Subject: Small servo motor for our linear axes

Hello,

We build ball-screw and belt axes for a large maker of assembly machines. We need a 100 W AC servo motor with a built-in encoder and no brake, 100,000 a year. Our customer reopens prices every year, so we aim at EUR 32 works cost.

Ratings: 0.32 N m at 3,000 rpm, 0.95 N m peak, 5,000 rpm top speed. Our 200 V class amplifier gives 112 V rated, with headroom for top speed, and 0.8 A continuous, 2.4 A peak. The encoder runs on 5 V and reports 17 bits per turn over a serial link. The amplifier counts the turns.

It must fit our existing mounts: 40 mm square flange, two M4 screws on a 46 mm circle, driven from behind with a straight 3 mm hex key, and a 30 h7 pilot 2.5 mm high. The shaft is plain, 8 h6, with its tip 25 mm from the mounting face. It takes a clamping hub and bears 88 N across at the tip and 59 N along. Bearings should last 15,000 hours at 3,000 rpm under both loads.

Behind the face we have 100 mm. Both cables leave on one side, where 35 mm from the axis is free, dust caps included; the other three sides have 24 mm. The axis carries the motor along, so please stay under 650 g.

Our plugs are fixed: four flat blades, 1.6 x 0.5 mm at 3.3 mm pitch, with earth making first, and nine encoder pins at 2 mm pitch. Both are held by M2 screws.

The motor runs at rated torque all day in 40 °C air, on a plate about 150 mm square. It sees coolant spray, so IP65 with plugs fitted, shaft passage excepted. Some units drive gearheads that splash oil at the shaft.

You make small motors, so you know your limits: moulds with no more than one slide, and a clean room with few seats.

Regards,
Purchasing, linear axes

# The design

**Thirteen watts in a 40 mm square**

The flange sets the cross-section, so the question is whether the torque fits inside it. I take a stator 37.2 mm across with a 24 mm bore and a 30 mm stack, and a rotor of 23.4 mm, which leaves a 0.3 mm air gap. The mean shear on the rotor at rated torque is 0.32 / (2π × 0.0117² × 0.030) = 12 kPa, and three times that at peak. That is reasonable for neodymium magnets, so the drive can be direct.

The poles come next. Twelve teeth with eight poles cog 24 times a turn; with ten poles they cog 60 times, in much smaller steps, and the stack needs no skew. I choose ten.

A one-piece stator ring has to be wound through slot openings of about 1.5 mm, and a needle winder then fills perhaps 40% of the slot with copper. If I stamp each tooth separately, wind it in the open and close twelve into a ring, 75 turns of 0.28 mm wire put 4.6 mm² of copper into 7.45 mm², or 62%. Four coils of 1.7 Ω in series make 6.8 Ω a phase, so the loss at 0.8 A is 3 × 0.8² × 6.8 = 13 W cold. The one-piece ring would lose about 20 W. The separate teeth win, at the price of twelve welded seams and 24 coil ends. A ring-shaped FR4 board joins those ends, so nobody routes wires by hand.

That heat must reach the flange, and with the copper near 120 °C it is 13 × 1.39 = 18 W. An aluminium shell round the stator would carry heat best, but it needs separate insulation for the coil ends and a separate, sealed power receptacle. The price aim decides this: I mould a bakelite body straight round the wound stator. One shot gives the housing, the insulation, the heat path from the coil ends and the power receptacle, which the mould's single slide can form. The wall beside the stack gets down to 1 mm. Resin creeps, so the two M3 tie screws don't clamp it alone. Each runs through a brass sleeve, 5 mm outside and 43.8 mm long, between the two brackets, and the sleeves also lead heat forward. Both end faces of the body are turned flush with them.

The brackets are die-cast A380, turned where they locate. Body and brackets meet on 33 mm registers, 2 mm long, turned on the body after moulding. That keeps bore and bearings in line across so small a gap.

**A rotor that stays together**

The rotor core is sixty 0.5 mm sheets with ten flats. Each flat takes a magnet 5.6 mm wide and 2.05 mm thick between low ridges. At 5,000 rpm a 2.4 g magnet pulls outward with 0.0024 × 0.0105 × 524² = 7 N. Glue over 165 mm² holds that easily; 0.15 mm of glass banding catches a magnet whose glue fails. The core is pressed 0.1 mm tight on a knurled seat. Brass end rings take the balancing putty.

**Shaft loads, and an encoder that mustn't move**

With 88 N at the tip and the bearings 54.75 mm apart, the front one carries 88 × (32.9 + 54.75) / 54.75 = 141 N and the rear one 53 N. The shaft is 8 mm at the hub and steps up to 10 mm before the seal. At that step the bending stress is 88 × 21 / 50.3 = 37 MPa. Even tripled for the sharp corner, 110 MPa is under half the 250 MPa or so that C45 steel bears in rotating bending. The seal's track is 10 mm, so the front bearing must pass over it: a 6900, 10 x 22 x 6.

One bearing must take the thrust. If it were the front one, every change in length between the bearings would alter the gap between code disc and sensor. So the rear bearing is fixed, between a shoulder and a screwed steel retainer, right beside the encoder. The front one floats in a steel seat and a wave washer preloads it with 20 N. The rear bearing then sees 53 N across and up to 59 + 20 = 79 N along, about 152 N equivalent. A 626, rated 2.34 kN, gives (2340/152)³ million turns, or 20,000 hours at 3,000 rpm. A 15 mm bearing of about 1.7 kN would give some 8,000, which fails. The front bearing, rated 2.7 kN, gives 39,000.

For 17 bits I weigh a magnetic sensor on the shaft end against an optical disc. The magnetic one is cheaper, but such chips usefully resolve about 14 bits and sit close to the motor's own field. I take a 22 mm glass disc and a reflective sensor, with 1.4 mm between them. If the disc's track runs true to 0.003 mm at 9 mm radius, the error is about 1 arc minute, and a map stored on the board takes that out.

A brass hub carries the disc. Board and sensor stand on a zinc casting, which is cast with its dowels and so needs no machining. Zinc creeps when warm, so the board's three screws carry spring washers. A tinned steel can inside the cover screens the board.

**Earth, wires and water**

The earth blade reaches 1 mm further than the phase blades. It is soldered to a tab on the stator core and screwed to the rear bracket. From there the tie screws, on bare spot faces, earth the flange.

The encoder receptacle is a separate moulding, so the lead can be soldered to its contacts on the bench. The lead's plug, 6 x 2.8 mm, then passes through the cover's 6.5 mm window. The lead lies in a loop over the board, so an opened cover can be laid beside the motor while still plugged in.

O-rings seal both ends of the body, with 1 mm cord squeezed by a quarter. Another seals the cover and a gasket the receptacle, each squeezed by about a fifth. A 10 x 20 x 4 lip seal keeps oil out at the shaft.

**Closing it up**

The rear bracket goes on the body with its bearing already clamped. The magnetised rotor would snap to the bore, so a rod screwed into its tail draws it in from the front while a collet guides the other end. The front bracket and the tie screws follow.

Only the encoder is fitted in the clean room, which spares its few seats. There the disc is centred on the motor's own bearings. The oil seal goes in late, from the front, and can be changed there. The bearings are not meant for field service.

**Against the brief**

- Rated and peak torque: to be tested. I estimate 0.33 N m at 0.8 A and 0.97 N m at 2.4 A with hot magnets. Both margins are thin; if either fails, the stack must grow into the 11 mm of free length.
- 5,000 rpm: to be tested. At 0.4 N m/A the back voltage is 0.4/√3 × 524 = 121 V, above the rated 112 V, so top speed uses the amplifier's headroom.
- Bearing life: met by calculation for fatigue, 20,000 hours at the worse bearing against 15,000. Grease life near 100 °C isn't shown; it must be worked out, and the grease specified to suit.
- Shaft loads and mounting faces: met, by the sums above and with a 40 mm flange, 4.5 mm holes on 46 mm, a 30 h7 pilot 2.5 mm high and an 8 h6 shaft 25 mm out. A 3 mm key, 3.5 mm over its corners, has a straight way, just over 4 mm across, to both mounting screws.
- Length: met, 88.6 of 100 mm with the rear label.
- Sides: met, 31.4 of 35 mm on the connector side with caps on, 21.2 of 24 mm on the others.
- Mass: met on my budget, 570 of 650 g.
- Plugs and earth: met on the sizes given, with 1.6 x 0.5 mm blades at 3.3 mm, earth 1 mm ahead, nine pins at 2 mm and M2 inserts.
- 17 bits on 5 V: the bits are met by the choice of sensor. It needs 3.3 V and speaks SPI, so the board must gain a regulator, controller, memory and RS-485 driver, which aren't modelled yet. Accuracy is to be tested.
- Continuous duty at 40 °C: to be tested. I estimate up to 122 °C in the winding, against 130 °C for its insulation class, and up to 101 °C at the encoder board, whose plug is good for 105 °C. This is the tightest spot. If it runs hotter, the slot film must go to class F and the plug and its header to 125 °C types. There is no temperature sensor, so the amplifier must guard against overload, which the buyer has yet to confirm.
- IP65, shaft passage excepted, and oil at the shaft: to be tested.
- EUR 32: not costed; that must be done for 100,000 a year before release. The moulded body with its own receptacle, the machine-wound teeth and the as-cast encoder base serve it.
- Shop limits: met. No mould has more than one slide, and only the encoder needs the clean room.

design.py (build123d, millimetres) builds the pieces and their assembly, and ends with product, the parts list, where each made piece names the folder of its shop programs. Its other words: bodies: what moves as one, the first standing still; joins: how the copies of a body hold; joints: a tree, each at 0 in the pose drawn; loose: taken away before the rest moves; flexible: thin and springy; cables: drawn only; order: each copy with the way it comes from, and how far; show: about six seconds of the product at work; stands: false if it is held, hung or bolted down; mounted: what a wall, door or bench holds; part_of: the larger machine; in_place: wound, tied or threaded where it sits; yearly: how many are made in a year; spec: the ratings, loads, sizes and flows of such a product; drives: what moves each axis; tools: tool points with their payload; tolerances: datums, sizes and fits that matter, by piece. Part 1 of 2:

FILE: design.py
"""AC servo motor: 100 W, 200 V class, 40 mm flange, oil seal, 17-bit encoder, no brake.

The motor's own frame has Z along the shaft, from the mounting face to the rear, X toward the connectors and Y toward the label.
"""
import math

from build123d import *


UP = (Align.CENTER, Align.CENTER, Align.MIN)
DOWN = (Align.CENTER, Align.CENTER, Align.MAX)


def polar(radius, angle):
    return radius * math.cos(math.radians(angle)), radius * math.sin(math.radians(angle))


def lean(length, draft):
    return length * math.tan(math.radians(draft))


# Ratings at the shaft and at the power receptacle
RATED_WATTS, RATED_TORQUE, PEAK_TORQUE, TOP_RPM = 100, 0.32, 0.95, 5000  # the rated power is at 3000 rpm
RATED_VOLTS, PEAK_AMPS = 112, 2.4  # three phases from a 200 V class amplifier
ENCODER_VOLTS, RADIAL_LOAD, AXIAL_LOAD = 5, 88, 59

# Standard faces: 40 mm servo flange, two M4 on a 46 circle, pilot 30 h7, shaft end 8 h6 x 25
FLANGE, FLANGE_R, EAR_T = 40, 2.2, 4.7
BOLT_CIRCLE, MOUNT_HOLE = 46, 4.5
PILOT_D, PILOT_H = 30, 2.5
SHAFT_D, SHAFT_OUT = 8, 25
MOUNT_AT = [polar(BOLT_CIRCLE / 2, a) for a in (135, 315)]
TIE_AT = [polar(BOLT_CIRCLE / 2, a) for a in (45, 225)]

# The four housings, front to rear
FRONT_L, BODY_L, REAR_L, COVER_L = 12.5, 43.8, 7.8, 24.4
Z_BODY = FRONT_L
Z_REAR = Z_BODY + BODY_L
Z_COVER = Z_REAR + REAR_L
CAST_DRAFT, CORE_DRAFT = 1.5, 3
LEAD_IN = 0.3

# Bought parts: bore, outside, width (and the inner ring's outside)
FRONT_BEARING = (10, 22, 6, 13.8)  # 6900
REAR_BEARING = (6, 19, 6, 10.2)  # 626; it takes the thrust and the preload
RING_EDGE = 0.2
SEAL = (10, 20, 4)
WAVE_WASHER, WAVE_T, WAVE_ROOM = (17.8, 21.6, 1.8), 0.3, 1.5  # it preloads both bearings with 20 N; 2.06 high when free, and drawn nearly as fitted
TIE_WASHER, SMALL_WASHER = (3.1, 5.5, 0.7), (2.1, 4, 0.5)
PLAIN_WASHER = (2.1, 4.3, 0.3)  # guards the encoder board under the spring washers, which keep it clamped when the warm zinc base creeps
INSERT = (2, 3, 3)
BODY_O_RING, COVER_O_RING = (33, 1), (34, 1.5)  # bore and cord
GLAND_DEEP, GLAND_WIDE = 0.75, 1.4  # of the body's O-rings
ISO_HEADS = {2: (4, 1.6), 3: (5.6, 2.4)}  # ISO 7045 pan heads: across, high
JIS_HEADS = {2: (3.5, 1.3), 3: (5.5, 2)}  # JIS B 1111
CLEAR_M2, CLEAR_M3 = 2.2, 3.4
TIE_SCREW_L, COVER_SCREW_L, SHORT_SCREW_L, RECEPTACLE_SCREW_L, BOARD_SCREW_L, HUB_SCREW_L = 55, 25, 6, 4, 16, 8

# Registers between the body and both brackets
REGISTER_D, REGISTER_PLAY, SPIGOT_L, RECESS_L = 33, 0.01, 2, 2.2

# Front bracket
FRONT_RELIEF, FRONT_RELIEF_R, RELIEF_EDGE_R, EAR_EDGE_R = 12.5, 3.8, 1, 0.8
PILOT_CHAMFER, SEAL_CHAMFER, SEAL_SUNK = 0.5, 0.5, 0.7
NECK_D, NECK_L, NECK_RAMP = 29.7, 0.3, 0.4  # the undercut at the pilot's root
WEB_D, WEB_T = 17.5, 1.2
Z_SEAL = SEAL_SUNK - PILOT_H
Z_WASHER = Z_SEAL + SEAL[2] + WEB_T
Z_FRONT_BEARING = Z_WASHER + WAVE_ROOM
SEAT_D, SEAT_PRESS, SEAT_PLAY = 28, 0.06, 0.02  # the steel seat in which the front bearing floats; pressing it in takes up most of its play
SEAT_L = FRONT_L - RECESS_L - Z_WASHER
CORING_D, CORING_DEEP, CORING = 2.8, 8, (17.1, 11.6)  # pockets that core out the two full corners
CORING_AT = [(s * x, s * y) for x, y in (CORING, CORING[::-1]) for s in (1, -1)]
TIE_THREAD_L, TIE_DRILL_L = 7, 8.5

# Body: sizes at its rear face
BODY_W, BODY_R, BODY_DRAFT = 40.2, 2.4, 0.5
BODY_RELIEF, BODY_RELIEF_R = 12.7, 4.7
HEAD_ROOM_D, HEAD_ROOM_L = 7.5, 3.5  # for the heads of the M4 mounting screws
BLOCK_X, BLOCK_LOW, BLOCK_L, BLOCK_R = 23.2, -8.3, 18.5, 1
POWER_Y, POWER_Z = 4.9, 47
POWER_INSERTS = (19.8, 12.2)
POWER_SHROUD, SHROUD_WALL, SHROUD_R, SHROUD_DRAFT = (17, 8.6, 6), 1.4, 1.6, 0.6
KEY_W, KEY_OUT, MOUTH_CHAMFER = 1.4, 0.8, 0.5  # the rib that keys each plug, and the lead-in that finds it
SLEEVE_D, SLEEVE_BORE = 5, 3.4
SHAFT_WAY_D, ROTOR_END_ROOM = 14, 1.8

# Stator: twelve wound teeth
TEETH, SHEET, LAYERS = 12, 0.5, 60
STACK_L = SHEET * LAYERS
Z_STACK = 18.4
STATOR_D, BORE_D = 37.2, 24
TOOTH_W, YOKE_X, SHOE_W, SHOE_X, SHOE_TIP_X = 3, 16.6, 4.8, 12.7, 12.35
TONGUE_D, TONGUE_AT = 0.6, 17.9
PEG_D, PEG_PLAY, PEG_X, PEG_L = 1, 0.1, 17.4, 1.5
LINER_T, LINER_CUFF, LINER_LAP, LAP_PLAY, FOLD_R = 0.125, 1.5, 1, 0.02, 0.1
COIL_IN, COIL_OUT, COIL_BORE = SHOE_X + LINER_T, YOKE_X - LINER_T, TOOTH_W + 2 * LINER_T
COIL_SIDES, COIL_ENDS = (3.28, 4.05), (3.9, 4.6)  # from the tooth's middle and from the stack's end, at the coil's inner and outer face
SADDLE_H, SADDLE_R = 2, 0.5
CHEEK_H, CHEEK_STEP, CHEEK_D, CHEEK_WIDTHS, POST_W = 4.9, 4.1, 36.4, (5.6, 7.8), 2.6
PIN_D, PIN_HOLE, PIN_CIRCLE, PIN_FLOOR, PIN_L = 0.6, 0.65, 34.8, 2.4, 4
PIN_ANGLE = 90 / TEETH
PINS_AT = [polar(PIN_CIRCLE / 2, s * PIN_ANGLE) for s in (-1, 1)]
WIRE_D, WRAP_D, WRAP_H = 0.31, 1.2, 0.6
RING_T, RING_PIN_HOLE, RING_LEG_HOLE, RING_EAR_X, RING_EAR_W, RING_EAR_R = 1, 0.8, 1, 21.8, 9.8, 1  # the connection board
Z_RING = Z_STACK + STACK_L + CHEEK_H

# Power contacts: earth, U, V, W
BLADE_T, BLADE_W, BLADE_PITCH, PHASE_TIP, EARTH_TIP = 0.5, 1.6, 3.3, 28, 29  # the earth makes first and breaks last
BAR_W, BAR_IN, LEG_W, LEG_L, STAMP_R, BEND_R = 1.2, 20, 0.7, 1.5, 0.2, 0.5
BAR_OUT, Z_BAR = BAR_IN + BAR_W, Z_RING + RING_T
EARTH_Y, *PHASE_Y = [POWER_Y + (k - 1.5) * BLADE_PITCH for k in range(4)]
EARTH_AT, EYE_D, EYE_NECK = (11.3, -6.5), 4.6, 2.4
Z_EYE = Z_REAR + RECESS_L - BLADE_T
TAB_FOOT, TAB_LEG, TAB_L = 2.2, BAR_OUT - STATOR_D / 2, 5
Z_TAB = POWER_Z + BLADE_W / 2 - TAB_L
TAB_AT = (STATOR_D / 2, EARTH_Y + BLADE_T / 2)

# Rotor: ten poles, which cog little against twelve teeth
POLES, AIR_GAP, BAND_T = 10, 0.3, 0.15
ROTOR_D = BORE_D - 2 * AIR_GAP
CORE_BORE, CORE_FLAT, RIDGE_H, JIG_HOLE, JIG_CIRCLE = 11, 9.5, 0.5, 1.2, 15
JIG_HOLES_AT = [polar(JIG_CIRCLE / 2, a) for a in (0, 180)]
MAGNET_W, MAGNET_L, MAGNET_PLAY = 5.6, 29.5, 0.05  # shorter than the shortest stack
CORE_PRESS, END_RING_BORE, END_RING_D, END_RING_T = 0.1, 11.2, 23, 1  # the core's seat is finely knurled; its size holds over the crests, and only they bite
PUTTY_D, PUTTY_H, PUTTY_AT = 2.4, 0.3, 9

# Rear bracket
REAR_W, REAR_R, REAR_RELIEF, REAR_RELIEF_R, REAR_EDGE_R = 42.4, 2.6, 13.1, 5.5, 0.9
NOTCH_R, NOTCH_DEEP = 3.3, 2.8
TIE_SPOT_D, TIE_SPOT_DEEP = 6, 0.2  # bare seats for the tie screws, which earth the front bracket
Z_TIE_SEAT = Z_COVER - NOTCH_DEEP - TIE_SPOT_DEEP
SCAR_W, SCAR_L, SCAR_DEEP = 8, 1.3, 0.2  # where the casting's gate is dressed off, by the cutter of those seats
RIM_D, RIM_BORE, RIM_H = 36.4, 32, 3.5  # the rim that locates the cover
RIM_GLAND_AT, RIM_GLAND_W, RIM_GLAND_D = 0.8, 2, 34.2
FLOOR_H, BEARING_PROUD, SHOULDER_D = 1.4, 0.15, 16.4  # even the narrowest bearing stands proud, so that the retainer clamps it
Z_FLOOR = Z_COVER + FLOOR_H
Z_RETAINER = Z_FLOOR + BEARING_PROUD
Z_REAR_BEARING = Z_RETAINER - REAR_BEARING[2]
EARTH_SPOT_D, EARTH_SPOT_DEEP = 4.5, 4.5
COVER_THREAD_L, COVER_DRILL_L = 4.5, 5.8
COVER_SCREW = (18.8, 10.8)
COVER_SCREWS_AT = [polar(math.hypot(*COVER_SCREW), math.degrees(math.atan2(*COVER_SCREW[::-1])) + a) for a in (0, 90, 180, 270)]

# Shaft
SHOULDER_OUT, SHAFT_CHAMFER = 4, 0.5
COLLAR_D, TAIL_D, TAIL_STEP_D, TAIL_STEP_L = 13.5, 10, 8.5, 2
UNDERCUT_W, UNDERCUT_DEEP, CENTRE_D, STUB_L, HUB_PLAY, HUB_THREAD_L, HUB_DRILL_L, HUB_SINK_D = 1, 0.2, 2, 4, 0.02, 6.5, 8.5, 3.4
Z_SHAFT_END = Z_RETAINER + STUB_L

# Encoder
RETAINER_D, RETAINER_T, RETAINER_EAR_D, RETAINER_CIRCLE = 21.4, 1.5, 5.2, 23.4
RETAINER_AT = [polar(RETAINER_CIRCLE / 2, a) for a in (0, 120, 240)]
BASE_D, BASE_BORES, BASE_H, BAFFLE_AT, BAFFLE_T, BAFFLE_BORE, BASE_DRAFT = 31.9, (29.2, 25), 9, 3.5, 1, 10, 2
PILLAR_D, PILLAR_CIRCLE, PILLAR_HOLE, PILLAR_PROUD = 4.4, 27.2, 2.3, 0.5
PILLARS_AT = [polar(PILLAR_CIRCLE / 2, a) for a in (60, 185, 300)]  # uneven, so that base and board fit one way round
DOWEL_D, DOWEL_PLAY, DOWEL_L, DOWEL_CIRCLE, DOWEL_ANGLE, DOWEL_SLOT = 1.5, 0.05, 1.8, 28.4, 30, 2
DOWELS_AT = [polar(DOWEL_CIRCLE / 2, DOWEL_ANGLE + a) for a in (0, 180)]
HUB_D, HUB_BORE_L, HUB_FLANGE_D, HUB_FLANGE_AT, HUB_FLANGE_T = 8.6, 4.5, 16, 4.75, 0.8
DISC = (10, 22, 1)
DISC_PLAY, TRACK_R = 0.2, 9  # the play is the room in which the disc is centred before its glue is cured
HUB_L = HUB_FLANGE_AT + HUB_FLANGE_T + DISC[2]
Z_BOARD = Z_FLOOR + BASE_H
BOARD_D, BOARD_BORE, BOARD_T = 33, 7, 1.6
SENSOR, SENSOR_ANGLE = (5, 5, 0.9), 0
HEADER, HEADER_AT, PLUG, PLUG_NOSE, PLUG_IN, PLUG_PITCH = (7, 3, 4.25), (-2, -11.8), (6, 2.8, 5), (5.8, 1.9), 3, 1  # Molex Pico-Clasp, five ways
SHIELD_D, SHIELD_T, SHIELD_L, SHIELD_R, SHIELD_WINDOW, SHIELD_WINDOW_R = 35.7, 1, 18.5, 3, (13, 8), 1.5
LEAD_D, LOOP_R, LOOP_Z, LOOP_ANGLES = 0.6, 7, 84.4, (190, 110, 30)  # the lead's slack lies in a loop over the board

# Encoder cover: sizes at its mouth
COVER_D, COVER_BORE, COVER_END_T, COVER_DRAFT, COVER_EDGE_R = 40.2, 36.6, 1.8, 0.75, 0.4
MOUTH_D, MOUTH_L = 37.6, 0.9  # the lead-in for the O-ring
Z_SHIELD = Z_COVER + COVER_L - COVER_END_T
LIP_W, LIP_T = 42, 1.5
RIB_FROM, RIB_CREASE, RIB_TO, RIB_FALL, RIB_L, RIB_R, LIP_R, SCALLOP_D = 2.8, 6.6, 12.9, 0.45, 21.5, 2, 0.8, 4.8
PAD_BACK, PAD_X, PAD_LOW, PAD_HIGH, PAD_L = 11.3, 21.2, -17.6, 4.2, 23.4
GROOVE_W, GROOVE_DEEP, GROOVE_FROM = 1.2, 1.4, 2.4
KEY_WAY_D = 4.5  # the way past the pad for a mounting screw's key
ENCODER_Y, ENCODER_Z = -6.7, 76.7
WINDOW, WINDOW_R, INSERT_PROUD = 6.5, 1.5, 0.6  # the inserts stand proud, and locate the receptacle
PAD_POCKET, PAD_POCKET_AT = (2, 6.6, 3.6), (-5.3, 3.3)
PAD_CORING_D, PAD_CORING_DEEP, PAD_CORING_AT = 3, 5.8, (18.4, -11)

# Encoder receptacle
LAND, RECEPTACLE_FLANGE, ENCODER_SHROUD = (16, 14.4, 1.1), (20.6, 19, 1), (18.6, 14.8, 5)
RECEPTACLE_FLOOR = LAND[2] + RECEPTACLE_FLANGE[2]
NOSE_W, NOSE_L = 6.2, 1.2
FIXING, BOSS_D, BOSS_H = (5.6, 3.8), 4.8, 2.4  # its own screws lie on one diagonal, and the plug's on the other
RECEPTACLE_SCREWS_AT = [(s * FIXING[0], s * FIXING[1]) for s in (1, -1)]
PLUG_INSERTS_AT = [(x, -y) for x, y in RECEPTACLE_SCREWS_AT]
CONTACT_T, CONTACT_W, CONTACT_PITCH, CONTACT_TAIL, CONTACT_TIP, BARB_W, BARB_L = 0.4, 0.6, 2, 2.6, 6, 1.1, 1
POINT_W, POINT_L = 0.2, 0.6
CONTACTS_AT = [(i * CONTACT_PITCH, j * CONTACT_PITCH) for j in (1, 0, -1) for i in (-1, 0, 1)]
GASKET_W, GASKET_T, GASKET_PLAY = 1.8, 1.4, 0.2

# Caps: wall, grip, and the hipped top's rise and inset
CAP_WALL, CAP_GRIP, CAP_EDGE_R = 0.9, 0.15, 1
POWER_CAP, ENCODER_CAP = (7, 1.2, 2), (5.7, 1.2, 5)

# Labels, shaft wrap and its band
LABEL_T, LABEL_R = 0.1, 1.5
SIDE_LABEL, SIDE_LABEL_AT = (24.2, 27.2), (3.8, 28.7)  # the warning on top; the rating plate lies opposite
REAR_LABEL, REAR_LABEL_AT = (17.2, 20), (6.2, -3.2)
WRAP_FROM, WRAP_L, WRAP_WAIST, WRAP_FLARE, WRAP_T = 5, 22, (8, 16), 10.8, 0.6
RUBBER_AT, RUBBER_W, RUBBER_T, RUBBER_TILT = 17.5, 3.4, 1.5, 17

AXIS_HEIGHT = REAR_W / 2


# ---------------------------------------------------------------- shared outlines

def relieved_square(width, corner_r, relief, relief_r, edge_r):
    """A square with two opposite corners cut away, in line with the mounting holes."""
    with BuildSketch() as outline:
        RectangleRounded(width, width, corner_r)
        with Locations((-relief - width / 2, relief + width / 2), (relief + width / 2, -relief - width / 2)):
            RectangleRounded(width, width, relief_r, mode=Mode.SUBTRACT)
        fillet([v for v in outline.vertices() if abs(min(abs(v.X), abs(v.Y)) - relief) < 0.01 and abs(max(abs(v.X), abs(v.Y)) - width / 2) < 0.01], edge_r)
    return outline.sketch


def tie_notches():
    """The two corners that make room for the tie screws' heads."""
    with BuildSketch() as notches:
        with Locations(*[(x + math.copysign(NOTCH_R, x), y + math.copysign(NOTCH_R, y)) for x, y in TIE_AT]):
            RectangleRounded(4 * NOTCH_R, 4 * NOTCH_R, NOTCH_R)
    return notches.sketch


def half_section(*points):
    """A closed outline of (diameter, z) points, to be revolved about Z."""
    with BuildSketch(Plane.XZ) as section:
        with BuildLine():
            Polyline(*[(d / 2, z) for d, z in points], close=True)
        make_face()
    return section.sketch


def drilled(d, depth, thread_d, thread_l):
    """The room of a blind tapped hole, from z = 0 down."""
    with BuildPart() as hole:
        revolve(half_section((0, 0), (thread_d, 0), (thread_d, -thread_l), (d, -thread_l), (d, -depth), (0, -depth - lean(d / 2, 20))), Axis.Z)
    return hole.part


def make_ring(bore, outside, width):
    with BuildPart() as ring:
        Cylinder(outside / 2, width, align=UP)
        Cylinder(bore / 2, width, align=UP, mode=Mode.SUBTRACT)
    return ring.part


# ---------------------------------------------------------------- front bracket

def front_casting():
    """The flange and its pilot, before any bore is turned."""
    with BuildPart() as casting:
        with BuildSketch():
            RectangleRounded(FLANGE, FLANGE, FLANGE_R)
        extrude(amount=EAR_T, taper=CAST_DRAFT)
        fillet(casting.edges().group_by(Axis.Z)[-1], EAR_EDGE_R)
        extrude(relieved_square(FLANGE, FLANGE_R, FRONT_RELIEF, FRONT_RELIEF_R, RELIEF_EDGE_R), amount=FRONT_L, taper=CAST_DRAFT)
        Cylinder(PILOT_D / 2, PILOT_H, align=DOWN)
        chamfer(casting.edges().group_by(Axis.Z)[0], PILOT_CHAMFER)
    return casting.part


def recess_points(face, way):
    """The register for the body's spigot with the O-ring's gland at its mouth, from the floor outward."""
    gland, floor = face + way * GLAND_DEEP, face + way * RECESS_L
    return [(REGISTER_D, floor), (REGISTER_D, gland), (REGISTER_D + 2 * GLAND_WIDE, gland), (REGISTER_D + 2 * GLAND_WIDE, face)]


def corner_coring(face, depth, stock=0):
    """A pocket on each side of both tie screws, from a face that looks up."""
    with BuildPart() as coring:
        with Locations(*[(x, y, face + stock) for x, y in CORING_AT]):
            Cone(CORING_D / 2 - lean(depth, CORE_DRAFT), CORING_D / 2 + lean(stock, CORE_DRAFT), depth + stock, align=DOWN)
    return coring.part


NECK_POINTS = [(PILOT_D, -NECK_L - NECK_RAMP), (NECK_D, -NECK_L), (NECK_D, 0)]


def make_front_bracket():
    floor, seat = FRONT_L - RECESS_L, Z_SEAL + SEAL[2]
    with BuildPart() as bracket:
        add(front_casting())
        revolve(half_section((0, -PILOT_H), (SEAL[1] + 2 * SEAL_CHAMFER, -PILOT_H), (SEAL[1], SEAL_CHAMFER - PILOT_H), (SEAL[1], seat), (WEB_D, seat),
                             (WEB_D, Z_WASHER), (SEAT_D, Z_WASHER), (SEAT_D, floor - LEAD_IN), (SEAT_D + 2 * LEAD_IN, floor),
                             *recess_points(FRONT_L, -1), (0, FRONT_L)), Axis.Z, mode=Mode.SUBTRACT)
        revolve(half_section(*NECK_POINTS, (PILOT_D, 0)), Axis.Z, mode=Mode.SUBTRACT)
        add(corner_coring(FRONT_L, CORING_DEEP), mode=Mode.SUBTRACT)
        with Locations(*MOUNT_AT):
            Cylinder(MOUNT_HOLE / 2, EAR_T, align=UP, mode=Mode.SUBTRACT)
        with Locations(*[(x, y, FRONT_L) for x, y in TIE_AT]):
            add(drilled(2.5, TIE_DRILL_L, 3, TIE_THREAD_L), mode=Mode.SUBTRACT)
    return bracket.part


def make_bearing_seat():
    with BuildPart() as seat:
        add(make_ring(FRONT_BEARING[1] + SEAT_PLAY, SEAT_D + SEAT_PRESS, SEAT_L))
        chamfer(seat.edges().filter_by(GeomType.CIRCLE), LEAD_IN)
    return seat.part


# ---------------------------------------------------------------- stator

def sector(gap=0):
    """One tooth's share of the ring."""
    with BuildSketch() as share:
        tip = gap / math.sin(math.pi / TEETH)
        Polygon((tip, 0), (STATOR_D, -lean(STATOR_D - tip, 180 / TEETH)), (STATOR_D, lean(STATOR_D - tip, 180 / TEETH)), align=None)
    return share.sketch


def make_stator_lamination():
    with BuildPart() as lamination:
        with BuildSketch():
            side = [(0, SHOE_W / 2), (SHOE_TIP_X, SHOE_W / 2), (SHOE_X, TOOTH_W / 2), (YOKE_X, TOOTH_W / 2), (YOKE_X, STATOR_D / 4), (STATOR_D, STATOR_D / 4)]
            Polygon(*[(x, -y) for x, y in side], *side[::-1], align=None)
            add(sector(), mode=Mode.INTERSECT)
            Circle(STATOR_D / 2, mode=Mode.INTERSECT)
            Circle(BORE_D / 2, mode=Mode.SUBTRACT)
            with Locations(polar(TONGUE_AT, 180 / TEETH)):
                Circle(TONGUE_D / 2)
            with Locations(polar(TONGUE_AT, -180 / TEETH)):
                Circle(TONGUE_D / 2, mode=Mode.SUBTRACT)
            with Locations((PEG_X, 0)):
                Circle(PEG_D / 2, mode=Mode.SUBTRACT)
        extrude(amount=SHEET)
    return lamination.part


def coil_size(sizes, x):
    """The coil's side or end at x, from its sizes at the inner and the outer face."""
    return sizes[0] + (sizes[1] - sizes[0]) * (x - COIL_IN) / (COIL_OUT - COIL_IN)


def make_slot_liner():
    """Polyester film round one side of a coil. Its flaps are folded over after winding, and part the coil from its neighbour;
    its cuffs stand out past both ends of the stack, and lap the insulators. It lies about z = 0, so that it serves both flanks."""
    def film_face(out):
        """From the inner flap's edge round to the outer flap's, so far out from the coil."""
        inner, outer, tucked, lapped, over = COIL_IN - out, COIL_OUT + out, COIL_OUT - 2 * FOLD_R, COIL_OUT - LINER_LAP, out + LINER_T + LAP_PLAY
        return FilletPolyline((tucked, coil_size(COIL_SIDES, tucked) + out), (inner, coil_size(COIL_SIDES, inner) + out), (inner, COIL_BORE / 2 - out), (outer, COIL_BORE / 2 - out),
                              (outer, coil_size(COIL_SIDES, outer) + over), (lapped, coil_size(COIL_SIDES, lapped) + over), radius=FOLD_R + out, mode=Mode.PRIVATE)

    with BuildPart() as liner:
        with BuildSketch():
            with BuildLine():
                inside, outside = film_face(0), film_face(LINER_T)
                add([inside, outside])
                for end in (0, 1):
                    Line(inside @ end, outside @ end)
            make_face()
        extrude(amount=STACK_L / 2 + LINER_CUFF, both=True)
    return liner.part


def make_insulator():
    """The coil's saddle on one end of a tooth, between an inner and an outer cheek."""
    with BuildPart() as insulator:
        with Locations(((SHOE_X + YOKE_X) / 2, 0)):
            Box(YOKE_X - SHOE_X, TOOTH_W, SADDLE_H, align=UP)
        fillet(insulator.edges().filter_by(Axis.X).group_by(Axis.Z)[-1], SADDLE_R)
        with BuildSketch():
            Rectangle(SHOE_X, CHEEK_WIDTHS[0], align=(Align.MIN, Align.CENTER))
            Rectangle(COIL_IN, TOOTH_W, align=(Align.MIN, Align.CENTER))
            Circle(BORE_D / 2, mode=Mode.SUBTRACT)
        extrude(amount=CHEEK_H)
        for width, height in ((CHEEK_WIDTHS[1], CHEEK_STEP), (POST_W, CHEEK_H)):
            with BuildSketch():
                with Locations((YOKE_X, 0)):
                    Rectangle(STATOR_D, width, align=(Align.MIN, Align.CENTER))
                Circle(CHEEK_D / 2, mode=Mode.INTERSECT)
            extrude(amount=height)
        with Locations((PEG_X, 0)):
            Cylinder((PEG_D - PEG_PLAY) / 2, PEG_L, align=DOWN)
        with Locations(*[(x, y, PIN_FLOOR) for x, y in PINS_AT]):
            Cylinder(PIN_HOLE / 2, CHEEK_H, align=UP, mode=Mode.SUBTRACT)
    return insulator.part


def make_coil():
    """75 turns, laid wire by wire in six layers of 11, one of 7 and one of 2.
    They are one body here, about the middle of the stack, with both wire ends wrapped round their pins"""
    with BuildPart() as coil:
        for x, side, end in zip((COIL_IN, COIL_OUT), COIL_SIDES, COIL_ENDS):
            with BuildSketch(Plane.YZ.offset(x)):
                RectangleRounded(2 * side, STACK_L + 2 * end, end - LINER_CUFF)
        loft(ruled=True)
        with BuildSketch(Plane.YZ.offset(COIL_IN)):
            RectangleRounded(COIL_BORE, STACK_L + 2 * SADDLE_H, SADDLE_R)
        extrude(amount=COIL_OUT - COIL_IN, mode=Mode.SUBTRACT)
        with Locations(*[(x, y, STACK_L / 2 + CHEEK_STEP) for x, y in PINS_AT]):
            Cylinder(WRAP_D / 2, WRAP_H, align=UP)
            Box(PIN_CIRCLE / 2 - COIL_OUT + WIRE_D, WIRE_D, WIRE_D, align=(Align.MAX, Align.CENTER, Align.MIN))
            Cylinder(PIN_D / 2, WRAP_H, align=UP, mode=Mode.SUBTRACT)
    return coil.part


def make_coil_pin():
    with BuildPart() as pin:
        Cylinder(PIN_D / 2, PIN_L, align=UP)
    return pin.part


RING_PINS_AT = [polar(PIN_CIRCLE / 2, 360 / TEETH * t + s * PIN_ANGLE) for t in range(TEETH) for s in (-1, 1)]
RING_LEGS_AT = [(BAR_IN + LEG_W / 2, y) for y in PHASE_Y]


def ring_outline():
    """The connection board, with the ear that takes the phase contacts."""
    with BuildSketch() as outline:
        Circle(STATOR_D / 2)
        with Locations((0, PHASE_Y[1])):
            Rectangle(RING_EAR_X, RING_EAR_W, align=(Align.MIN, Align.CENTER))
        fillet([v for v in outline.vertices() if v.X > 0 and v.Y > RING_EAR_R], RING_EAR_R)
        Circle(BORE_D / 2, mode=Mode.SUBTRACT)
    return outline.sketch


def make_connection_board():
    """Joins four coils in series for each phase, and the three phases in star."""
    with BuildPart() as board:
        extrude(ring_outline(), amount=RING_T)
        for places, d in ((RING_PINS_AT, RING_PIN_HOLE), (RING_LEGS_AT, RING_LEG_HOLE)):
            with Locations(*places):
                Cylinder(d / 2, RING_T, align=UP, mode=Mode.SUBTRACT)
    return board.part


def blade_points(end):
    """A power contact's blade as seen along Y, from its lower edge round the point."""
    low, high, point = POWER_Z - BLADE_W / 2, POWER_Z + BLADE_W / 2, 0.4
    return [(end - 2 * point, low), (end, low + point), (end, high - point), (end - 2 * point, high), (BAR_OUT, high)]


NECK_X = (EARTH_AT[0] - EYE_NECK / 2, EARTH_AT[0] + EYE_NECK / 2)
Z_EYE_BEND = Z_EYE - BEND_R
PHASE_OUTLINE = [(BAR_IN, POWER_Z - BLADE_W / 2), *blade_points(PHASE_TIP), (BAR_OUT, Z_RING), (BAR_IN + LEG_W, Z_RING), (BAR_IN + LEG_W, Z_RING + LEG_L), (BAR_IN, Z_RING + LEG_L)]
EARTH_OUTLINE = [(BAR_IN, Z_TAB), (BAR_OUT, Z_TAB), (BAR_OUT, POWER_Z - BLADE_W / 2), *blade_points(EARTH_TIP), (BAR_OUT, Z_BAR + BAR_W),
                 (NECK_X[1], Z_BAR + BAR_W), (NECK_X[1], Z_EYE_BEND), (NECK_X[0], Z_EYE_BEND), (NECK_X[0], Z_BAR), (BAR_IN, Z_BAR)]


def make_phase_contact():
    with BuildPart() as contact:
        with BuildSketch(Plane.XZ) as outline:
            Polygon(*[(x, z - POWER_Z) for x, z in PHASE_OUTLINE], align=None)
            fillet(outline.vertices(), STAMP_R)
        extrude(amount=BLADE_T / 2, both=True)
    return contact.part


def make_earth_contact():
    """Its heel is soldered to the core's earth tab, its bar lies on the connection board, and its eye is screwed to the rear bracket.
    The screw's insert is soldered under the eye, so the earth holds whether or not the bracket seats on the eye as well as on the body."""
    eye_y, bend_y, bend_z = EARTH_AT[1] - EARTH_Y, -BLADE_T / 2 - BEND_R, Z_EYE_BEND - POWER_Z
    with BuildPart() as contact:
        with BuildSketch(Plane.XZ):
            Polygon(*[(x, z - POWER_Z) for x, z in EARTH_OUTLINE], align=None)
        extrude(amount=BLADE_T / 2, both=True)
        with BuildSketch(Plane.YZ.offset(NECK_X[0])):
            with Locations((bend_y, bend_z)):
                Circle(BEND_R + BLADE_T)
                Circle(BEND_R, mode=Mode.SUBTRACT)
                Rectangle(EYE_D, EYE_D, align=Align.MIN, mode=Mode.INTERSECT)
        extrude(amount=EYE_NECK)
        with BuildSketch(Plane.XY.offset(Z_EYE - POWER_Z)):
            with Locations((EARTH_AT[0], eye_y)):
                Rectangle(EYE_NECK, bend_y - eye_y, align=(Align.CENTER, Align.MIN))
                Circle(EYE_D / 2)
                Circle(CLEAR_M2 / 2, mode=Mode.SUBTRACT)
        extrude(amount=BLADE_T)
    return contact.part


def make_earth_tab():
    """An angle of steel: its foot is laser-welded to the back of the first tooth, and its tinned leg lies against the earth contact."""
    with BuildPart() as tab:
        with BuildSketch() as section:
            Polygon((0, -TAB_FOOT), (BLADE_T, -TAB_FOOT), (BLADE_T, 0), (TAB_LEG, 0), (TAB_LEG, BLADE_T), (0, BLADE_T), align=None)
            fillet(section.vertices().sort_by_distance((BLADE_T, 0))[0], BEND_R)
            fillet(section.vertices().sort_by_distance((0, BLADE_T))[0], BEND_R + BLADE_T)
        extrude(amount=TAB_L)
    return tab.part


def make_tie_sleeve():
    """Keeps the tie screw tight when the resin creeps, and leads the winding's heat to the flange."""
    return make_ring(SLEEVE_BORE, SLEEVE_D, BODY_L)


# ---------------------------------------------------------------- body

POWER_FACE = Plane.YZ.shift_origin((0, POWER_Y, POWER_Z - Z_BODY)).offset(BLOCK_X)
POWER_INSERTS_AT = [(i * POWER_INSERTS[0] / 2, j * POWER_INSERTS[1] / 2) for i in (-1, 1) for j in (-1, 1)]
POWER_INSERT_PLACES = [POWER_FACE.location * Pos(x, y) for x, y in POWER_INSERTS_AT]
EARTH_INSERT_PLACE = Pos(*EARTH_AT, Z_EYE - Z_BODY)


def shroud(length, width, height):
    """The wall round a receptacle's contacts, with the rib that keys the plug."""
    with BuildPart() as wall:
        with BuildSketch():
            RectangleRounded(length, width, SHROUD_R)
        extrude(amount=height, taper=SHROUD_DRAFT)
        chamfer(wall.edges().group_by(Axis.Z)[-1], LEAD_IN)
        with BuildSketch(Plane.XY.offset(height)):
            RectangleRounded(length - 2 * SHROUD_WALL, width - 2 * SHROUD_WALL, SHROUD_R - 1)
            with Locations((0, width / 2 - SHROUD_WALL)):
                Rectangle(KEY_W, 2 * KEY_OUT, mode=Mode.SUBTRACT)
        extrude(amount=-height, taper=SHROUD_DRAFT, mode=Mode.SUBTRACT)
        chamfer(wall.faces().sort_by(Axis.Z)[-1].inner_wires()[0].edges(), MOUTH_CHAMFER)
    return wall.part


def wound_stator():
    """The room of the wound and varnished stator in the body. The resin lies on the coils' front ends; what runs in between the coils isn't drawn"""
    front, stack, ring = Z_STACK - CHEEK_H - Z_BODY, Z_STACK - Z_BODY, Z_RING - Z_BODY
    cheek = math.hypot(SHOE_X, CHEEK_WIDTHS[0] / 2)
    coil_ends = [(2 * cheek, front), *[(2 * x, stack - coil_size(COIL_ENDS, x)) for x in (cheek, COIL_OUT)], (2 * COIL_OUT, front)]
    with BuildPart() as stator:
        revolve(half_section((BORE_D, front), *coil_ends, (CHEEK_D, front), (CHEEK_D, stack), (STATOR_D, stack), (STATOR_D, stack + STACK_L), (CHEEK_D, stack + STACK_L),
                             (CHEEK_D, ring), (BORE_D, ring)), Axis.Z)
        extrude(Plane.XY.offset(ring) * ring_outline(), amount=RING_T)
        with Locations(*[(x, y, stack + STACK_L + PIN_FLOOR) for x, y in RING_PINS_AT]):
            Cylinder(PIN_D / 2, PIN_L, align=UP)
    return stator.part


def body_inserts():
    """All that stands in the mould and is held by the resin."""
    with BuildPart() as inserts:
        add(wound_stator())
        with Locations(*[(0, y, POWER_Z - Z_BODY) for y in PHASE_Y]):
            add(make_phase_contact())
        with Locations((0, EARTH_Y, POWER_Z - Z_BODY)):
            add(make_earth_contact())
        with Locations((*TAB_AT, Z_TAB - Z_BODY)):
            add(make_earth_tab())
        with Locations(*TIE_AT):
            add(make_tie_sleeve())
        with Locations(EARTH_INSERT_PLACE, *POWER_INSERT_PLACES):
            add(make_insert())
    return inserts.part


def insert_pins(*places):
    """A mould's pins, which carry threaded inserts and keep the melt out of them."""
    with BuildPart() as pins:
        with Locations(*places):
            Cylinder(INSERT[0] / 2, INSERT[2], align=DOWN)
    return pins.part


def body_pins():
    """The mould's pins along the axis: in both sleeves, and through the earth's eye into its insert."""
    with BuildPart() as pins:
        with Locations(*TIE_AT):
            Cylinder(SLEEVE_BORE / 2, BODY_L, align=UP)
        with Locations(EARTH_INSERT_PLACE):
            Cylinder(CLEAR_M2 / 2, BLADE_T, align=UP)
        add(insert_pins(EARTH_INSERT_PLACE))
    return pins.part


def rotor_room():
    """What the mould's two mandrels leave open: the rotor goes in from the front, and the shaft leaves at the rear."""
    front, end = Z_STACK - CHEEK_H - Z_BODY, Z_STACK + STACK_L + ROTOR_END_ROOM - Z_BODY
    rear = BODY_L + SPIGOT_L
    with BuildPart() as room:
        revolve(half_section((0, -SPIGOT_L), (BORE_D + 2 * LEAD_IN, -SPIGOT_L), (BORE_D, front), (BORE_D, end), (SHAFT_WAY_D, end),
                             (SHAFT_WAY_D + 2 * lean(rear - end, 1), rear), (0, rear)), Axis.Z)
    return room.part


def body_form():
    """The body's outside, with its spigots and the power receptacle."""
    rear = Plane.XY.offset(BODY_L)
    with BuildPart() as form:
        extrude(rear * relieved_square(BODY_W, BODY_R, BODY_RELIEF, BODY_RELIEF_R, RELIEF_EDGE_R), amount=-BODY_L, taper=BODY_DRAFT)
        with BuildPart() as block:
            with BuildSketch(rear):
                with Locations((BODY_RELIEF, BLOCK_LOW)):
                    Rectangle(BODY_W / 2, BODY_W / 2 - BLOCK_LOW, align=Align.MIN)
            extrude(amount=-BLOCK_L, taper=BODY_DRAFT)
            split(bisect_by=POWER_FACE, keep=Keep.BOTTOM)
            fillet(block.edges().filter_by(Axis.Y).group_by(Axis.X)[-1].sort_by(Axis.Z)[0], BLOCK_R)
        with Locations(*MOUNT_AT):
            Cone(HEAD_ROOM_D / 2, HEAD_ROOM_D / 2 - lean(HEAD_ROOM_L, 1), HEAD_ROOM_L, align=UP, mode=Mode.SUBTRACT)
        with Locations((0, 0, -SPIGOT_L)):
            Cylinder((REGISTER_D - REGISTER_PLAY) / 2, BODY_L + 2 * SPIGOT_L, align=UP)
        chamfer(form.edges().group_by(Axis.Z)[0] + form.edges().group_by(Axis.Z)[-1], LEAD_IN)
        with Locations(POWER_FACE):
            add(shroud(*POWER_SHROUD))
    return form.part


def make_body():
    """Both end faces are turned, flush with the sleeves."""
    with BuildPart() as body:
        add(body_form())
        for room in (rotor_room(), body_inserts(), body_pins(), insert_pins(*POWER_INSERT_PLACES)):
            add(room, mode=Mode.SUBTRACT)
    return body.part


# ---------------------------------------------------------------- rotor

Z_COLLAR = (Z_FRONT_BEARING + FRONT_BEARING[2], Z_STACK - END_RING_T)
CORE_SEAT_D, Z_CORE_END = CORE_BORE + CORE_PRESS, Z_STACK + STACK_L + END_RING_T
# Each step from the collar outward: diameter, the z at which it ends, and that end's chamfer
FRONT_STEPS = [(COLLAR_D, Z_COLLAR[0], LEAD_IN), (FRONT_BEARING[0], -SHOULDER_OUT, SHAFT_CHAMFER), (SHAFT_D, -SHAFT_OUT, SHAFT_CHAMFER)]
REAR_STEPS = [(COLLAR_D, Z_COLLAR[1], LEAD_IN), (CORE_SEAT_D, Z_CORE_END, LEAD_IN), (TAIL_D, Z_REAR_BEARING - TAIL_STEP_L, LEAD_IN), (TAIL_STEP_D, Z_REAR_BEARING, LEAD_IN / 2),
              (REAR_BEARING[0], Z_RETAINER, 0), (REAR_BEARING[0] - HUB_PLAY, Z_SHAFT_END, LEAD_IN)]
# At each seat's shoulder: the seat's diameter, and the z at which the undercut begins
UNDERCUTS = [(FRONT_BEARING[0], Z_COLLAR[0] - UNDERCUT_W), (CORE_SEAT_D, Z_COLLAR[1]), (REAR_BEARING[0], Z_REAR_BEARING)]


def step_points(steps, way):
    """The (diameter, z) corners of a row of steps that runs along +Z or -Z."""
    points = []
    for d, end, edge in steps:
        points += [(d, points[-1][1])] if points else []
        points += [(d, end - way * edge), (d - 2 * edge, end)] if edge else [(d, end)]
    return points


def make_shaft():
    centre_deep, sink_deep = lean(CENTRE_D / 2, 60), lean(HUB_SINK_D / 2, 60)
    with BuildPart() as shaft:
        revolve(half_section((0, centre_deep - SHAFT_OUT), (CENTRE_D, -SHAFT_OUT), *step_points(FRONT_STEPS, -1)[::-1],
                             *step_points(REAR_STEPS, 1), (HUB_SINK_D, Z_SHAFT_END), (0, Z_SHAFT_END - sink_deep)), Axis.Z)
        for d, z in UNDERCUTS:
            with Locations((0, 0, z)):
                add(make_ring(d - 2 * UNDERCUT_DEEP, COLLAR_D, UNDERCUT_W), mode=Mode.SUBTRACT)
        with Locations((0, 0, Z_SHAFT_END)):
            add(drilled(2.5, HUB_DRILL_L, 3, HUB_THREAD_L), mode=Mode.SUBTRACT)
    return shaft.part


def make_rotor_lamination():
    """Ten flats for the magnets with a ridge between each two; the two holes clock the stack on the press."""
    with BuildPart() as lamination:
        with BuildSketch():
            RegularPolygon(CORE_FLAT + RIDGE_H, POLES, major_radius=False, rotation=180 / POLES)
            with PolarLocations(CORE_FLAT, POLES):
                Rectangle(2 * RIDGE_H, MAGNET_W + 2 * MAGNET_PLAY, align=(Align.MIN, Align.CENTER), mode=Mode.SUBTRACT)
            Circle(CORE_BORE / 2, mode=Mode.SUBTRACT)
            with Locations(*JIG_HOLES_AT):
                Circle(JIG_HOLE / 2, mode=Mode.SUBTRACT)
        extrude(amount=SHEET)
    return lamination.part


def make_magnet():
    """Flat on the core, and round under the banding."""
    with BuildPart() as magnet:
        with BuildSketch():
            Rectangle(ROTOR_D / 2, MAGNET_W, align=(Align.MIN, Align.CENTER))
            with Locations((-CORE_FLAT, 0)):
                Circle(ROTOR_D / 2 - BAND_T, mode=Mode.INTERSECT)
        extrude(amount=MAGNET_L)
    return magnet.part


def make_rotor_end_ring():
    """Shuts the magnets in lengthwise, and takes the balancing putty."""
    return make_ring(END_RING_BORE, END_RING_D, END_RING_T)


def make_rotor_banding():
    return make_ring(ROTOR_D - 2 * BAND_T, ROTOR_D, STACK_L)


def make_balance_putty():
    with BuildPart() as putty:
        Cylinder(PUTTY_D / 2, PUTTY_H, align=UP)
        fillet(putty.edges().sort_by(Axis.Z)[-1], PUTTY_H - 0.1)
    return putty.part


# ---------------------------------------------------------------- rear bracket

def rear_casting():
    """The plate with its reliefs and notches, before it is turned."""
    rear = Plane.XY.offset(REAR_L)
    with BuildPart() as casting:
        extrude(rear * relieved_square(REAR_W, REAR_R, REAR_RELIEF, REAR_RELIEF_R, REAR_EDGE_R + LEAD_IN), amount=-REAR_L, taper=CAST_DRAFT)
        fillet(casting.edges().group_by(Axis.Z)[0], REAR_EDGE_R)
        extrude(rear * tie_notches(), amount=-NOTCH_DEEP, taper=CAST_DRAFT, mode=Mode.SUBTRACT)
    return casting.part


def make_rear_bracket():
    floor, seat, top, gland = Z_FLOOR - Z_REAR, Z_REAR_BEARING - Z_REAR, REAR_L + RIM_H, REAR_L + RIM_GLAND_AT
    with BuildPart() as bracket:
        add(rear_casting())
        revolve(half_section((0, REAR_L), (RIM_D, REAR_L), (RIM_D, gland), (RIM_GLAND_D, gland), (RIM_GLAND_D, gland + RIM_GLAND_W), (RIM_D, gland + RIM_GLAND_W),
                             (RIM_D, top - LEAD_IN), (RIM_D - 2 * LEAD_IN, top), (RIM_BORE + 2 * LEAD_IN, top), (RIM_BORE, top - LEAD_IN), (RIM_BORE, floor), (0, floor)), Axis.Z)
        revolve(half_section((0, floor), (REAR_BEARING[1] + 2 * LEAD_IN, floor), (REAR_BEARING[1], floor - LEAD_IN), (REAR_BEARING[1], seat), (SHOULDER_D, seat),
                             (SHOULDER_D, RECESS_L), *recess_points(0, 1), (0, 0)), Axis.Z, mode=Mode.SUBTRACT)
        for places, d in ((TIE_AT, CLEAR_M3), (RETAINER_AT + PILLARS_AT, 2), ([EARTH_AT], CLEAR_M2)):
            with Locations(*places):
                Cylinder(d / 2, floor, align=UP, mode=Mode.SUBTRACT)
        with Locations((*EARTH_AT, floor)):
            Cylinder(EARTH_SPOT_D / 2, EARTH_SPOT_DEEP, align=DOWN, mode=Mode.SUBTRACT)
        with Locations(*[(x, y, Z_TIE_SEAT - Z_REAR) for x, y in TIE_AT]):
            Cylinder(TIE_SPOT_D / 2, TIE_SPOT_DEEP, align=UP, mode=Mode.SUBTRACT)
        with BuildSketch(Plane.XY.offset(REAR_L)):
            with Locations((0, REAR_W / 2 - SCAR_DEEP + TIE_SPOT_D / 2)):
                SlotCenterToCenter(SCAR_W, TIE_SPOT_D)
        extrude(amount=-SCAR_L, mode=Mode.SUBTRACT)
        with Locations(*[(x, y, REAR_L) for x, y in COVER_SCREWS_AT]):
            add(drilled(1.6, COVER_DRILL_L, 2, COVER_THREAD_L), mode=Mode.SUBTRACT)
    return bracket.part


def make_bearing_retainer():
    with BuildPart() as retainer:
        with BuildSketch() as outline:
            Circle(RETAINER_D / 2)
            with Locations(*RETAINER_AT):
                Circle(RETAINER_EAR_D / 2)
            fillet([v for v in outline.vertices() if abs(math.hypot(v.X, v.Y) - RETAINER_D / 2) < 0.01], RETAINER_T / 2)
            Circle(SHOULDER_D / 2, mode=Mode.SUBTRACT)
            with Locations(*RETAINER_AT):
                Circle(CLEAR_M2 / 2, mode=Mode.SUBTRACT)
        extrude(amount=RETAINER_T)
    return retainer.part


# ---------------------------------------------------------------- encoder

def make_encoder_base():
    """A ring whose three pillars set the board's height over the disc, and whose two dowels set the sensor over its tracks; a baffle keeps bearing grease off the disc."""
    with BuildPart() as base:
        baffle_top, top = BAFFLE_AT + BAFFLE_T, BASE_H - PILLAR_PROUD
        lower, upper = lean(BAFFLE_AT, BASE_DRAFT), lean(BASE_H - baffle_top, BASE_DRAFT)
        revolve(half_section((BASE_BORES[0], 0), (BASE_D - 2 * LEAD_IN, 0), (BASE_D, LEAD_IN), (BASE_D, RIM_H), (BASE_D - upper, top), (BASE_BORES[1] + 2 * upper, top),
                             (BASE_BORES[1], baffle_top), (BAFFLE_BORE, baffle_top), (BAFFLE_BORE, BAFFLE_AT), (BASE_BORES[0] - 2 * lower, BAFFLE_AT)), Axis.Z)
        fillet([edge for edge in base.edges().filter_by(GeomType.CIRCLE).filter_by_position(Axis.Z, BAFFLE_AT - 0.01, baffle_top + 0.01) if edge.radius > BAFFLE_BORE], BAFFLE_T / 2)
        with Locations(*PILLARS_AT):
            Cone(PILLAR_D / 2 - lower, PILLAR_D / 2, BAFFLE_AT, align=UP)
            with Locations((0, 0, BAFFLE_AT)):
                Cone(PILLAR_D / 2, PILLAR_D / 2 - upper, BASE_H - BAFFLE_AT, align=UP)
            Cone(PILLAR_HOLE / 2, PILLAR_HOLE / 2 + lean(BASE_H, BASE_DRAFT / 2), BASE_H, align=UP, mode=Mode.SUBTRACT)
        with Locations(*[(x, y, top) for x, y in DOWELS_AT]):
            Cylinder((DOWEL_D - DOWEL_PLAY) / 2, DOWEL_L, align=UP)
        chamfer(base.edges().group_by(Axis.Z)[-1], LEAD_IN)
    return base.part


def make_encoder_hub():
    """Its screw draws it against the rear bearing's inner ring, and that against the shaft's shoulder."""
    seat, pilot = HUB_FLANGE_AT + HUB_FLANGE_T, DISC[0] - DISC_PLAY
    with BuildPart() as hub:
        revolve(half_section((REAR_BEARING[0] + 2 * LEAD_IN, 0), (HUB_D, 0), (HUB_D, HUB_FLANGE_AT), (HUB_FLANGE_D, HUB_FLANGE_AT), (HUB_FLANGE_D, seat), (pilot, seat),
                             (pilot, HUB_L - LEAD_IN), (pilot - 2 * LEAD_IN, HUB_L), (CLEAR_M3, HUB_L), (CLEAR_M3, HUB_BORE_L), (REAR_BEARING[0], HUB_BORE_L), (REAR_BEARING[0], LEAD_IN)), Axis.Z)
    return hub.part


def board_outline():
    with BuildSketch() as outline:
        Circle(BOARD_D / 2)
        Circle(BOARD_BORE / 2, mode=Mode.SUBTRACT)
    return outline.sketch


def make_encoder_board():
    with BuildPart() as board:
        with BuildSketch():
            add(board_outline())
            with Locations(*PILLARS_AT):
                Circle(CLEAR_M2 / 2, mode=Mode.SUBTRACT)
            with Locations(DOWELS_AT[0]):
                Circle(DOWEL_D / 2, mode=Mode.SUBTRACT)
            with Locations(DOWELS_AT[1]):
                SlotOverall(DOWEL_SLOT, DOWEL_D, rotation=DOWEL_ANGLE, mode=Mode.SUBTRACT)
        extrude(amount=BOARD_T)
    return board.part


def make_encoder_sensor():
    with BuildPart() as sensor:
        Box(*SENSOR, align=DOWN)
    return sensor.part


def make_lead_plug():
    with BuildPart() as plug:
        Box(*PLUG_NOSE, PLUG_IN, align=UP)
        with Locations((0, 0, PLUG_IN)):
            Box(*PLUG[:2], PLUG[2] - PLUG_IN, align=UP)
        with Locations((PLUG_NOSE[0] / 2, PLUG_NOSE[1] / 2)):
            Box(2 * LEAD_IN, 2 * LEAD_IN, PLUG_IN, align=UP, mode=Mode.SUBTRACT)  # the key
    return plug.part

def make_lead_header():
    with BuildPart() as header:
        Box(*HEADER, align=UP)
        with Locations((0, 0, HEADER[2] - PLUG_IN)):
            add(make_lead_plug(), mode=Mode.SUBTRACT)
    return header.part


SHIELD_WINDOW_AT = (ENCODER_Y + 1.5, ENCODER_Z + 1 - Z_SHIELD)


def make_shield_can():
    """Screens the board from the motor's and the machine's fields; its closed end is at z = 0."""
    with BuildPart() as can:
        Cylinder(SHIELD_D / 2, SHIELD_L, align=DOWN)
        fillet(can.edges().sort_by(Axis.Z)[-1], SHIELD_R + SHIELD_T)
        offset(amount=-SHIELD_T, openings=can.faces().sort_by(Axis.Z)[0])
        with BuildSketch(Plane.YZ):
            with Locations(SHIELD_WINDOW_AT):
                RectangleRounded(*SHIELD_WINDOW, SHIELD_WINDOW_R)
        extrude(amount=SHIELD_D, mode=Mode.SUBTRACT)
    return can.part


ENCODER_FACE = Plane.YZ.shift_origin((0, ENCODER_Y, ENCODER_Z - Z_COVER)).offset(PAD_X)
PAD_INSERT_PLACES = [ENCODER_FACE.location * Pos(x, y, INSERT_PROUD) for x, y in RECEPTACLE_SCREWS_AT]


def cover_room():
    with BuildPart() as room:
        depth = COVER_L - COVER_END_T
        revolve(half_section((0, 0), (MOUTH_D, 0), (COVER_BORE, MOUTH_L), (COVER_BORE - 2 * lean(depth, COVER_DRAFT), depth), (0, depth)), Axis.Z)
        fillet(room.edges().sort_by(Axis.Z)[-1], COVER_END_T / 2)
    return room.part


def pad_openings():
    """The window for the receptacle, and a pocket that keeps the wall even."""
    with BuildPart() as openings:
        with BuildSketch(ENCODER_FACE):
            RectangleRounded(WINDOW, WINDOW, WINDOW_R)
        extrude(amount=-WINDOW, taper=SHROUD_DRAFT)
        with BuildSketch(ENCODER_FACE):
            with Locations(PAD_POCKET_AT):
                RectangleRounded(*PAD_POCKET[:2], 0.6)
        extrude(amount=-PAD_POCKET[2], taper=SHROUD_DRAFT)
    return openings.part


def pad_coring():
    """A blind pocket in the pad's thick corner, from the cover's mouth."""
    with BuildPart() as coring:
        with Locations(PAD_CORING_AT):
            Cone(PAD_CORING_D / 2, PAD_CORING_D / 2 - lean(PAD_CORING_DEEP, COVER_DRAFT), PAD_CORING_DEEP, align=UP)
    return coring.part


def pad_groove():
    """Parts the receptacle's pad from the rib beside it."""
    with BuildPart() as groove:
        with BuildSketch(Plane.YZ.offset(PAD_X - GROOVE_DEEP)):
            with Locations((PAD_HIGH - LEAD_IN + GROOVE_W / 2, GROOVE_FROM + COVER_L / 2)):
                SlotOverall(COVER_L, GROOVE_W, rotation=90)
        extrude(amount=2 * GROOVE_DEEP)
    return groove.part


def rib_outline():
    """A screw rib: flat from its round corner to a crease, then a facet, and a flank at 45 degrees down to the wall."""
    face, foot = LIP_W / 2, RIB_FROM / 2
    with BuildSketch() as outline:
        Polygon((RIB_TO, RIB_FROM - foot), (face - RIB_FALL - foot, RIB_FROM - foot), (face - RIB_FALL, RIB_FROM), (face, RIB_CREASE), (face, RIB_TO), (RIB_TO, RIB_TO), align=None)
        fillet(outline.vertices().sort_by_distance((face, RIB_TO))[0], RIB_R)
    return outline.sketch


def pad_outline():
    """The receptacle's pad, hollowed behind its lower edge in line with the mounting hole."""
    x, y = MOUNT_AT[1]
    with BuildSketch() as outline:
        with Locations((PAD_BACK, PAD_LOW)):
            Rectangle(LIP_W / 2, PAD_HIGH - PAD_LOW, align=Align.MIN)
        with Locations((x + KEY_WAY_D / 2, y + KEY_WAY_D / 2)):
            RectangleRounded(LIP_W / 2, LIP_W / 2, KEY_WAY_D / 2, align=Align.MAX, mode=Mode.SUBTRACT)
    return outline.sketch


def make_encoder_cover():
    with BuildPart() as cover:
        Cone(COVER_D / 2, COVER_D / 2 - lean(COVER_L, COVER_DRAFT), COVER_L, align=UP)
        fillet(cover.edges().sort_by(Axis.Z)[-1], COVER_EDGE_R)
        with BuildSketch():
            add(relieved_square(LIP_W, REAR_R, REAR_RELIEF, REAR_RELIEF_R, LIP_R))
            add(tie_notches(), mode=Mode.SUBTRACT)
        extrude(amount=LIP_T, taper=COVER_DRAFT)
        with BuildSketch():
            with PolarLocations(0, 4):
                add(rib_outline())
        extrude(amount=RIB_L, taper=COVER_DRAFT)
        with BuildPart():
            extrude(pad_outline(), amount=PAD_L, taper=COVER_DRAFT)
            split(bisect_by=ENCODER_FACE, keep=Keep.BOTTOM)
        add(pad_groove(), mode=Mode.SUBTRACT)
        with Locations(*[(x, y, RIB_L) for x, y in COVER_SCREWS_AT]):
            Cylinder(SCALLOP_D / 2, COVER_L - RIB_L, align=UP, mode=Mode.SUBTRACT)
        waist = CLEAR_M2 + 2 * lean(RIB_L / 2, 0.5)
        with Locations(*COVER_SCREWS_AT):
            add(revolve(half_section((0, 0), (waist, 0), (CLEAR_M2, RIB_L / 2), (waist, RIB_L), (0, RIB_L)), Axis.Z, mode=Mode.PRIVATE), mode=Mode.SUBTRACT)
        add([cover_room(), pad_openings(), pad_coring()], mode=Mode.SUBTRACT)
        with Locations(*PAD_INSERT_PLACES):
            Cylinder(INSERT[1] / 2, INSERT[2], align=DOWN, mode=Mode.SUBTRACT)
    return cover.part


CONTACT_OUTLINE = [(CONTACT_W / 2, -CONTACT_TAIL), (CONTACT_W / 2, 0), (BARB_W / 2, 0), (BARB_W / 2, BARB_L), (CONTACT_W / 2, BARB_L),
                   (CONTACT_W / 2, CONTACT_TIP - POINT_L), (POINT_W / 2, CONTACT_TIP)]
PLUG_INSERT_PLACES = [Pos(x, y, RECEPTACLE_FLOOR + BOSS_H) for x, y in PLUG_INSERTS_AT]


def make_encoder_contact():
    with BuildPart() as contact:
        with BuildSketch(Plane.XZ):
            Polygon(*CONTACT_OUTLINE, *[(-x, z) for x, z in CONTACT_OUTLINE[::-1]], align=None)
        extrude(amount=CONTACT_T / 2, both=True)
    return contact.part


def receptacle_inserts():
    with BuildPart() as inserts:
        with Locations(*CONTACTS_AT):
            add(make_encoder_contact())
        with Locations(*PLUG_INSERT_PLACES):
            add(make_insert())
    return inserts.part


def make_encoder_receptacle():
    with BuildPart() as receptacle:
        for (length, width, height), z, r in (((NOSE_W, NOSE_W, NOSE_L), -NOSE_L, WINDOW_R), (LAND, 0, 0.8), (RECEPTACLE_FLANGE, LAND[2], SHROUD_R + CAP_WALL)):
            with BuildSketch(Plane.XY.offset(z)):
                RectangleRounded(length, width, r)
            extrude(amount=height)
        chamfer(receptacle.edges().group_by(Axis.Z)[0], LEAD_IN)
        with Locations((0, 0, RECEPTACLE_FLOOR)):
            add(shroud(*ENCODER_SHROUD))
            with Locations(*PLUG_INSERTS_AT):
                Cylinder(BOSS_D / 2, BOSS_H, align=UP)
        with Locations(*RECEPTACLE_SCREWS_AT):
            Cylinder(CLEAR_M2 / 2 + 0.1, RECEPTACLE_FLOOR, align=UP, mode=Mode.SUBTRACT)
            Cylinder(INSERT[1] / 2 + 0.1, INSERT_PROUD, align=UP, mode=Mode.SUBTRACT)
        add([receptacle_inserts(), insert_pins(*PLUG_INSERT_PLACES)], mode=Mode.SUBTRACT)
    return receptacle.part


def make_receptacle_gasket():
    """A frame of rounded section, drawn free; the screws squeeze it by a fifth, until the receptacle's land seats."""
    with BuildPart() as gasket:
        with BuildSketch():
            length, width = LAND[0] + 2 * GASKET_PLAY, LAND[1] + 2 * GASKET_PLAY
            RectangleRounded(length + 2 * GASKET_W, width + 2 * GASKET_W, SHROUD_R + CAP_WALL)
            RectangleRounded(length, width, 0.8, mode=Mode.SUBTRACT)
        extrude(amount=GASKET_T)
        fillet(gasket.edges().filter_by(Plane.XY), 0.45 * GASKET_T)
    return gasket.part


# ---------------------------------------------------------------- caps, labels, wrap

def cap_solid(length, width, radius, side, rise, inset):
    narrower = lean(side, SHROUD_DRAFT)
    with BuildPart() as solid:
        for z, less, r in ((0, 0, radius), (side, narrower, radius - narrower), (side + rise, inset, radius / 2)):
            with BuildSketch(Plane.XY.offset(z)):
                RectangleRounded(length - 2 * less, width - 2 * less, r)
        loft(ruled=True)
    return solid.part


def cap_room(on, side, rise, inset):
    return cap_solid(on[0] - 2 * CAP_GRIP, on[1] - 2 * CAP_GRIP, SHROUD_R - CAP_GRIP, side - CAP_WALL + LEAD_IN, rise - LEAD_IN, inset - CAP_WALL)


def make_cap(on, top):
    """A soft dust cap, drawn free, that stretches over a receptacle's shroud."""
    with BuildPart() as cap:
        add(cap_solid(on[0] + 2 * CAP_WALL, on[1] + 2 * CAP_WALL, SHROUD_R + CAP_WALL, *top))
        fillet(cap.edges().filter_by_position(Axis.Z, top[0] - 0.01, top[0] + 0.01).filter_by(Plane.XY), CAP_EDGE_R)
        add(cap_room(on, *top), mode=Mode.SUBTRACT)
    return cap.part


def make_power_cap():
    return make_cap(POWER_SHROUD, POWER_CAP)


def make_encoder_cap():
    return make_cap(ENCODER_SHROUD, ENCODER_CAP)


def make_label(size):
    with BuildPart() as label:
        with BuildSketch():
            RectangleRounded(*size, LABEL_R)
        extrude(amount=LABEL_T)
    return label.part
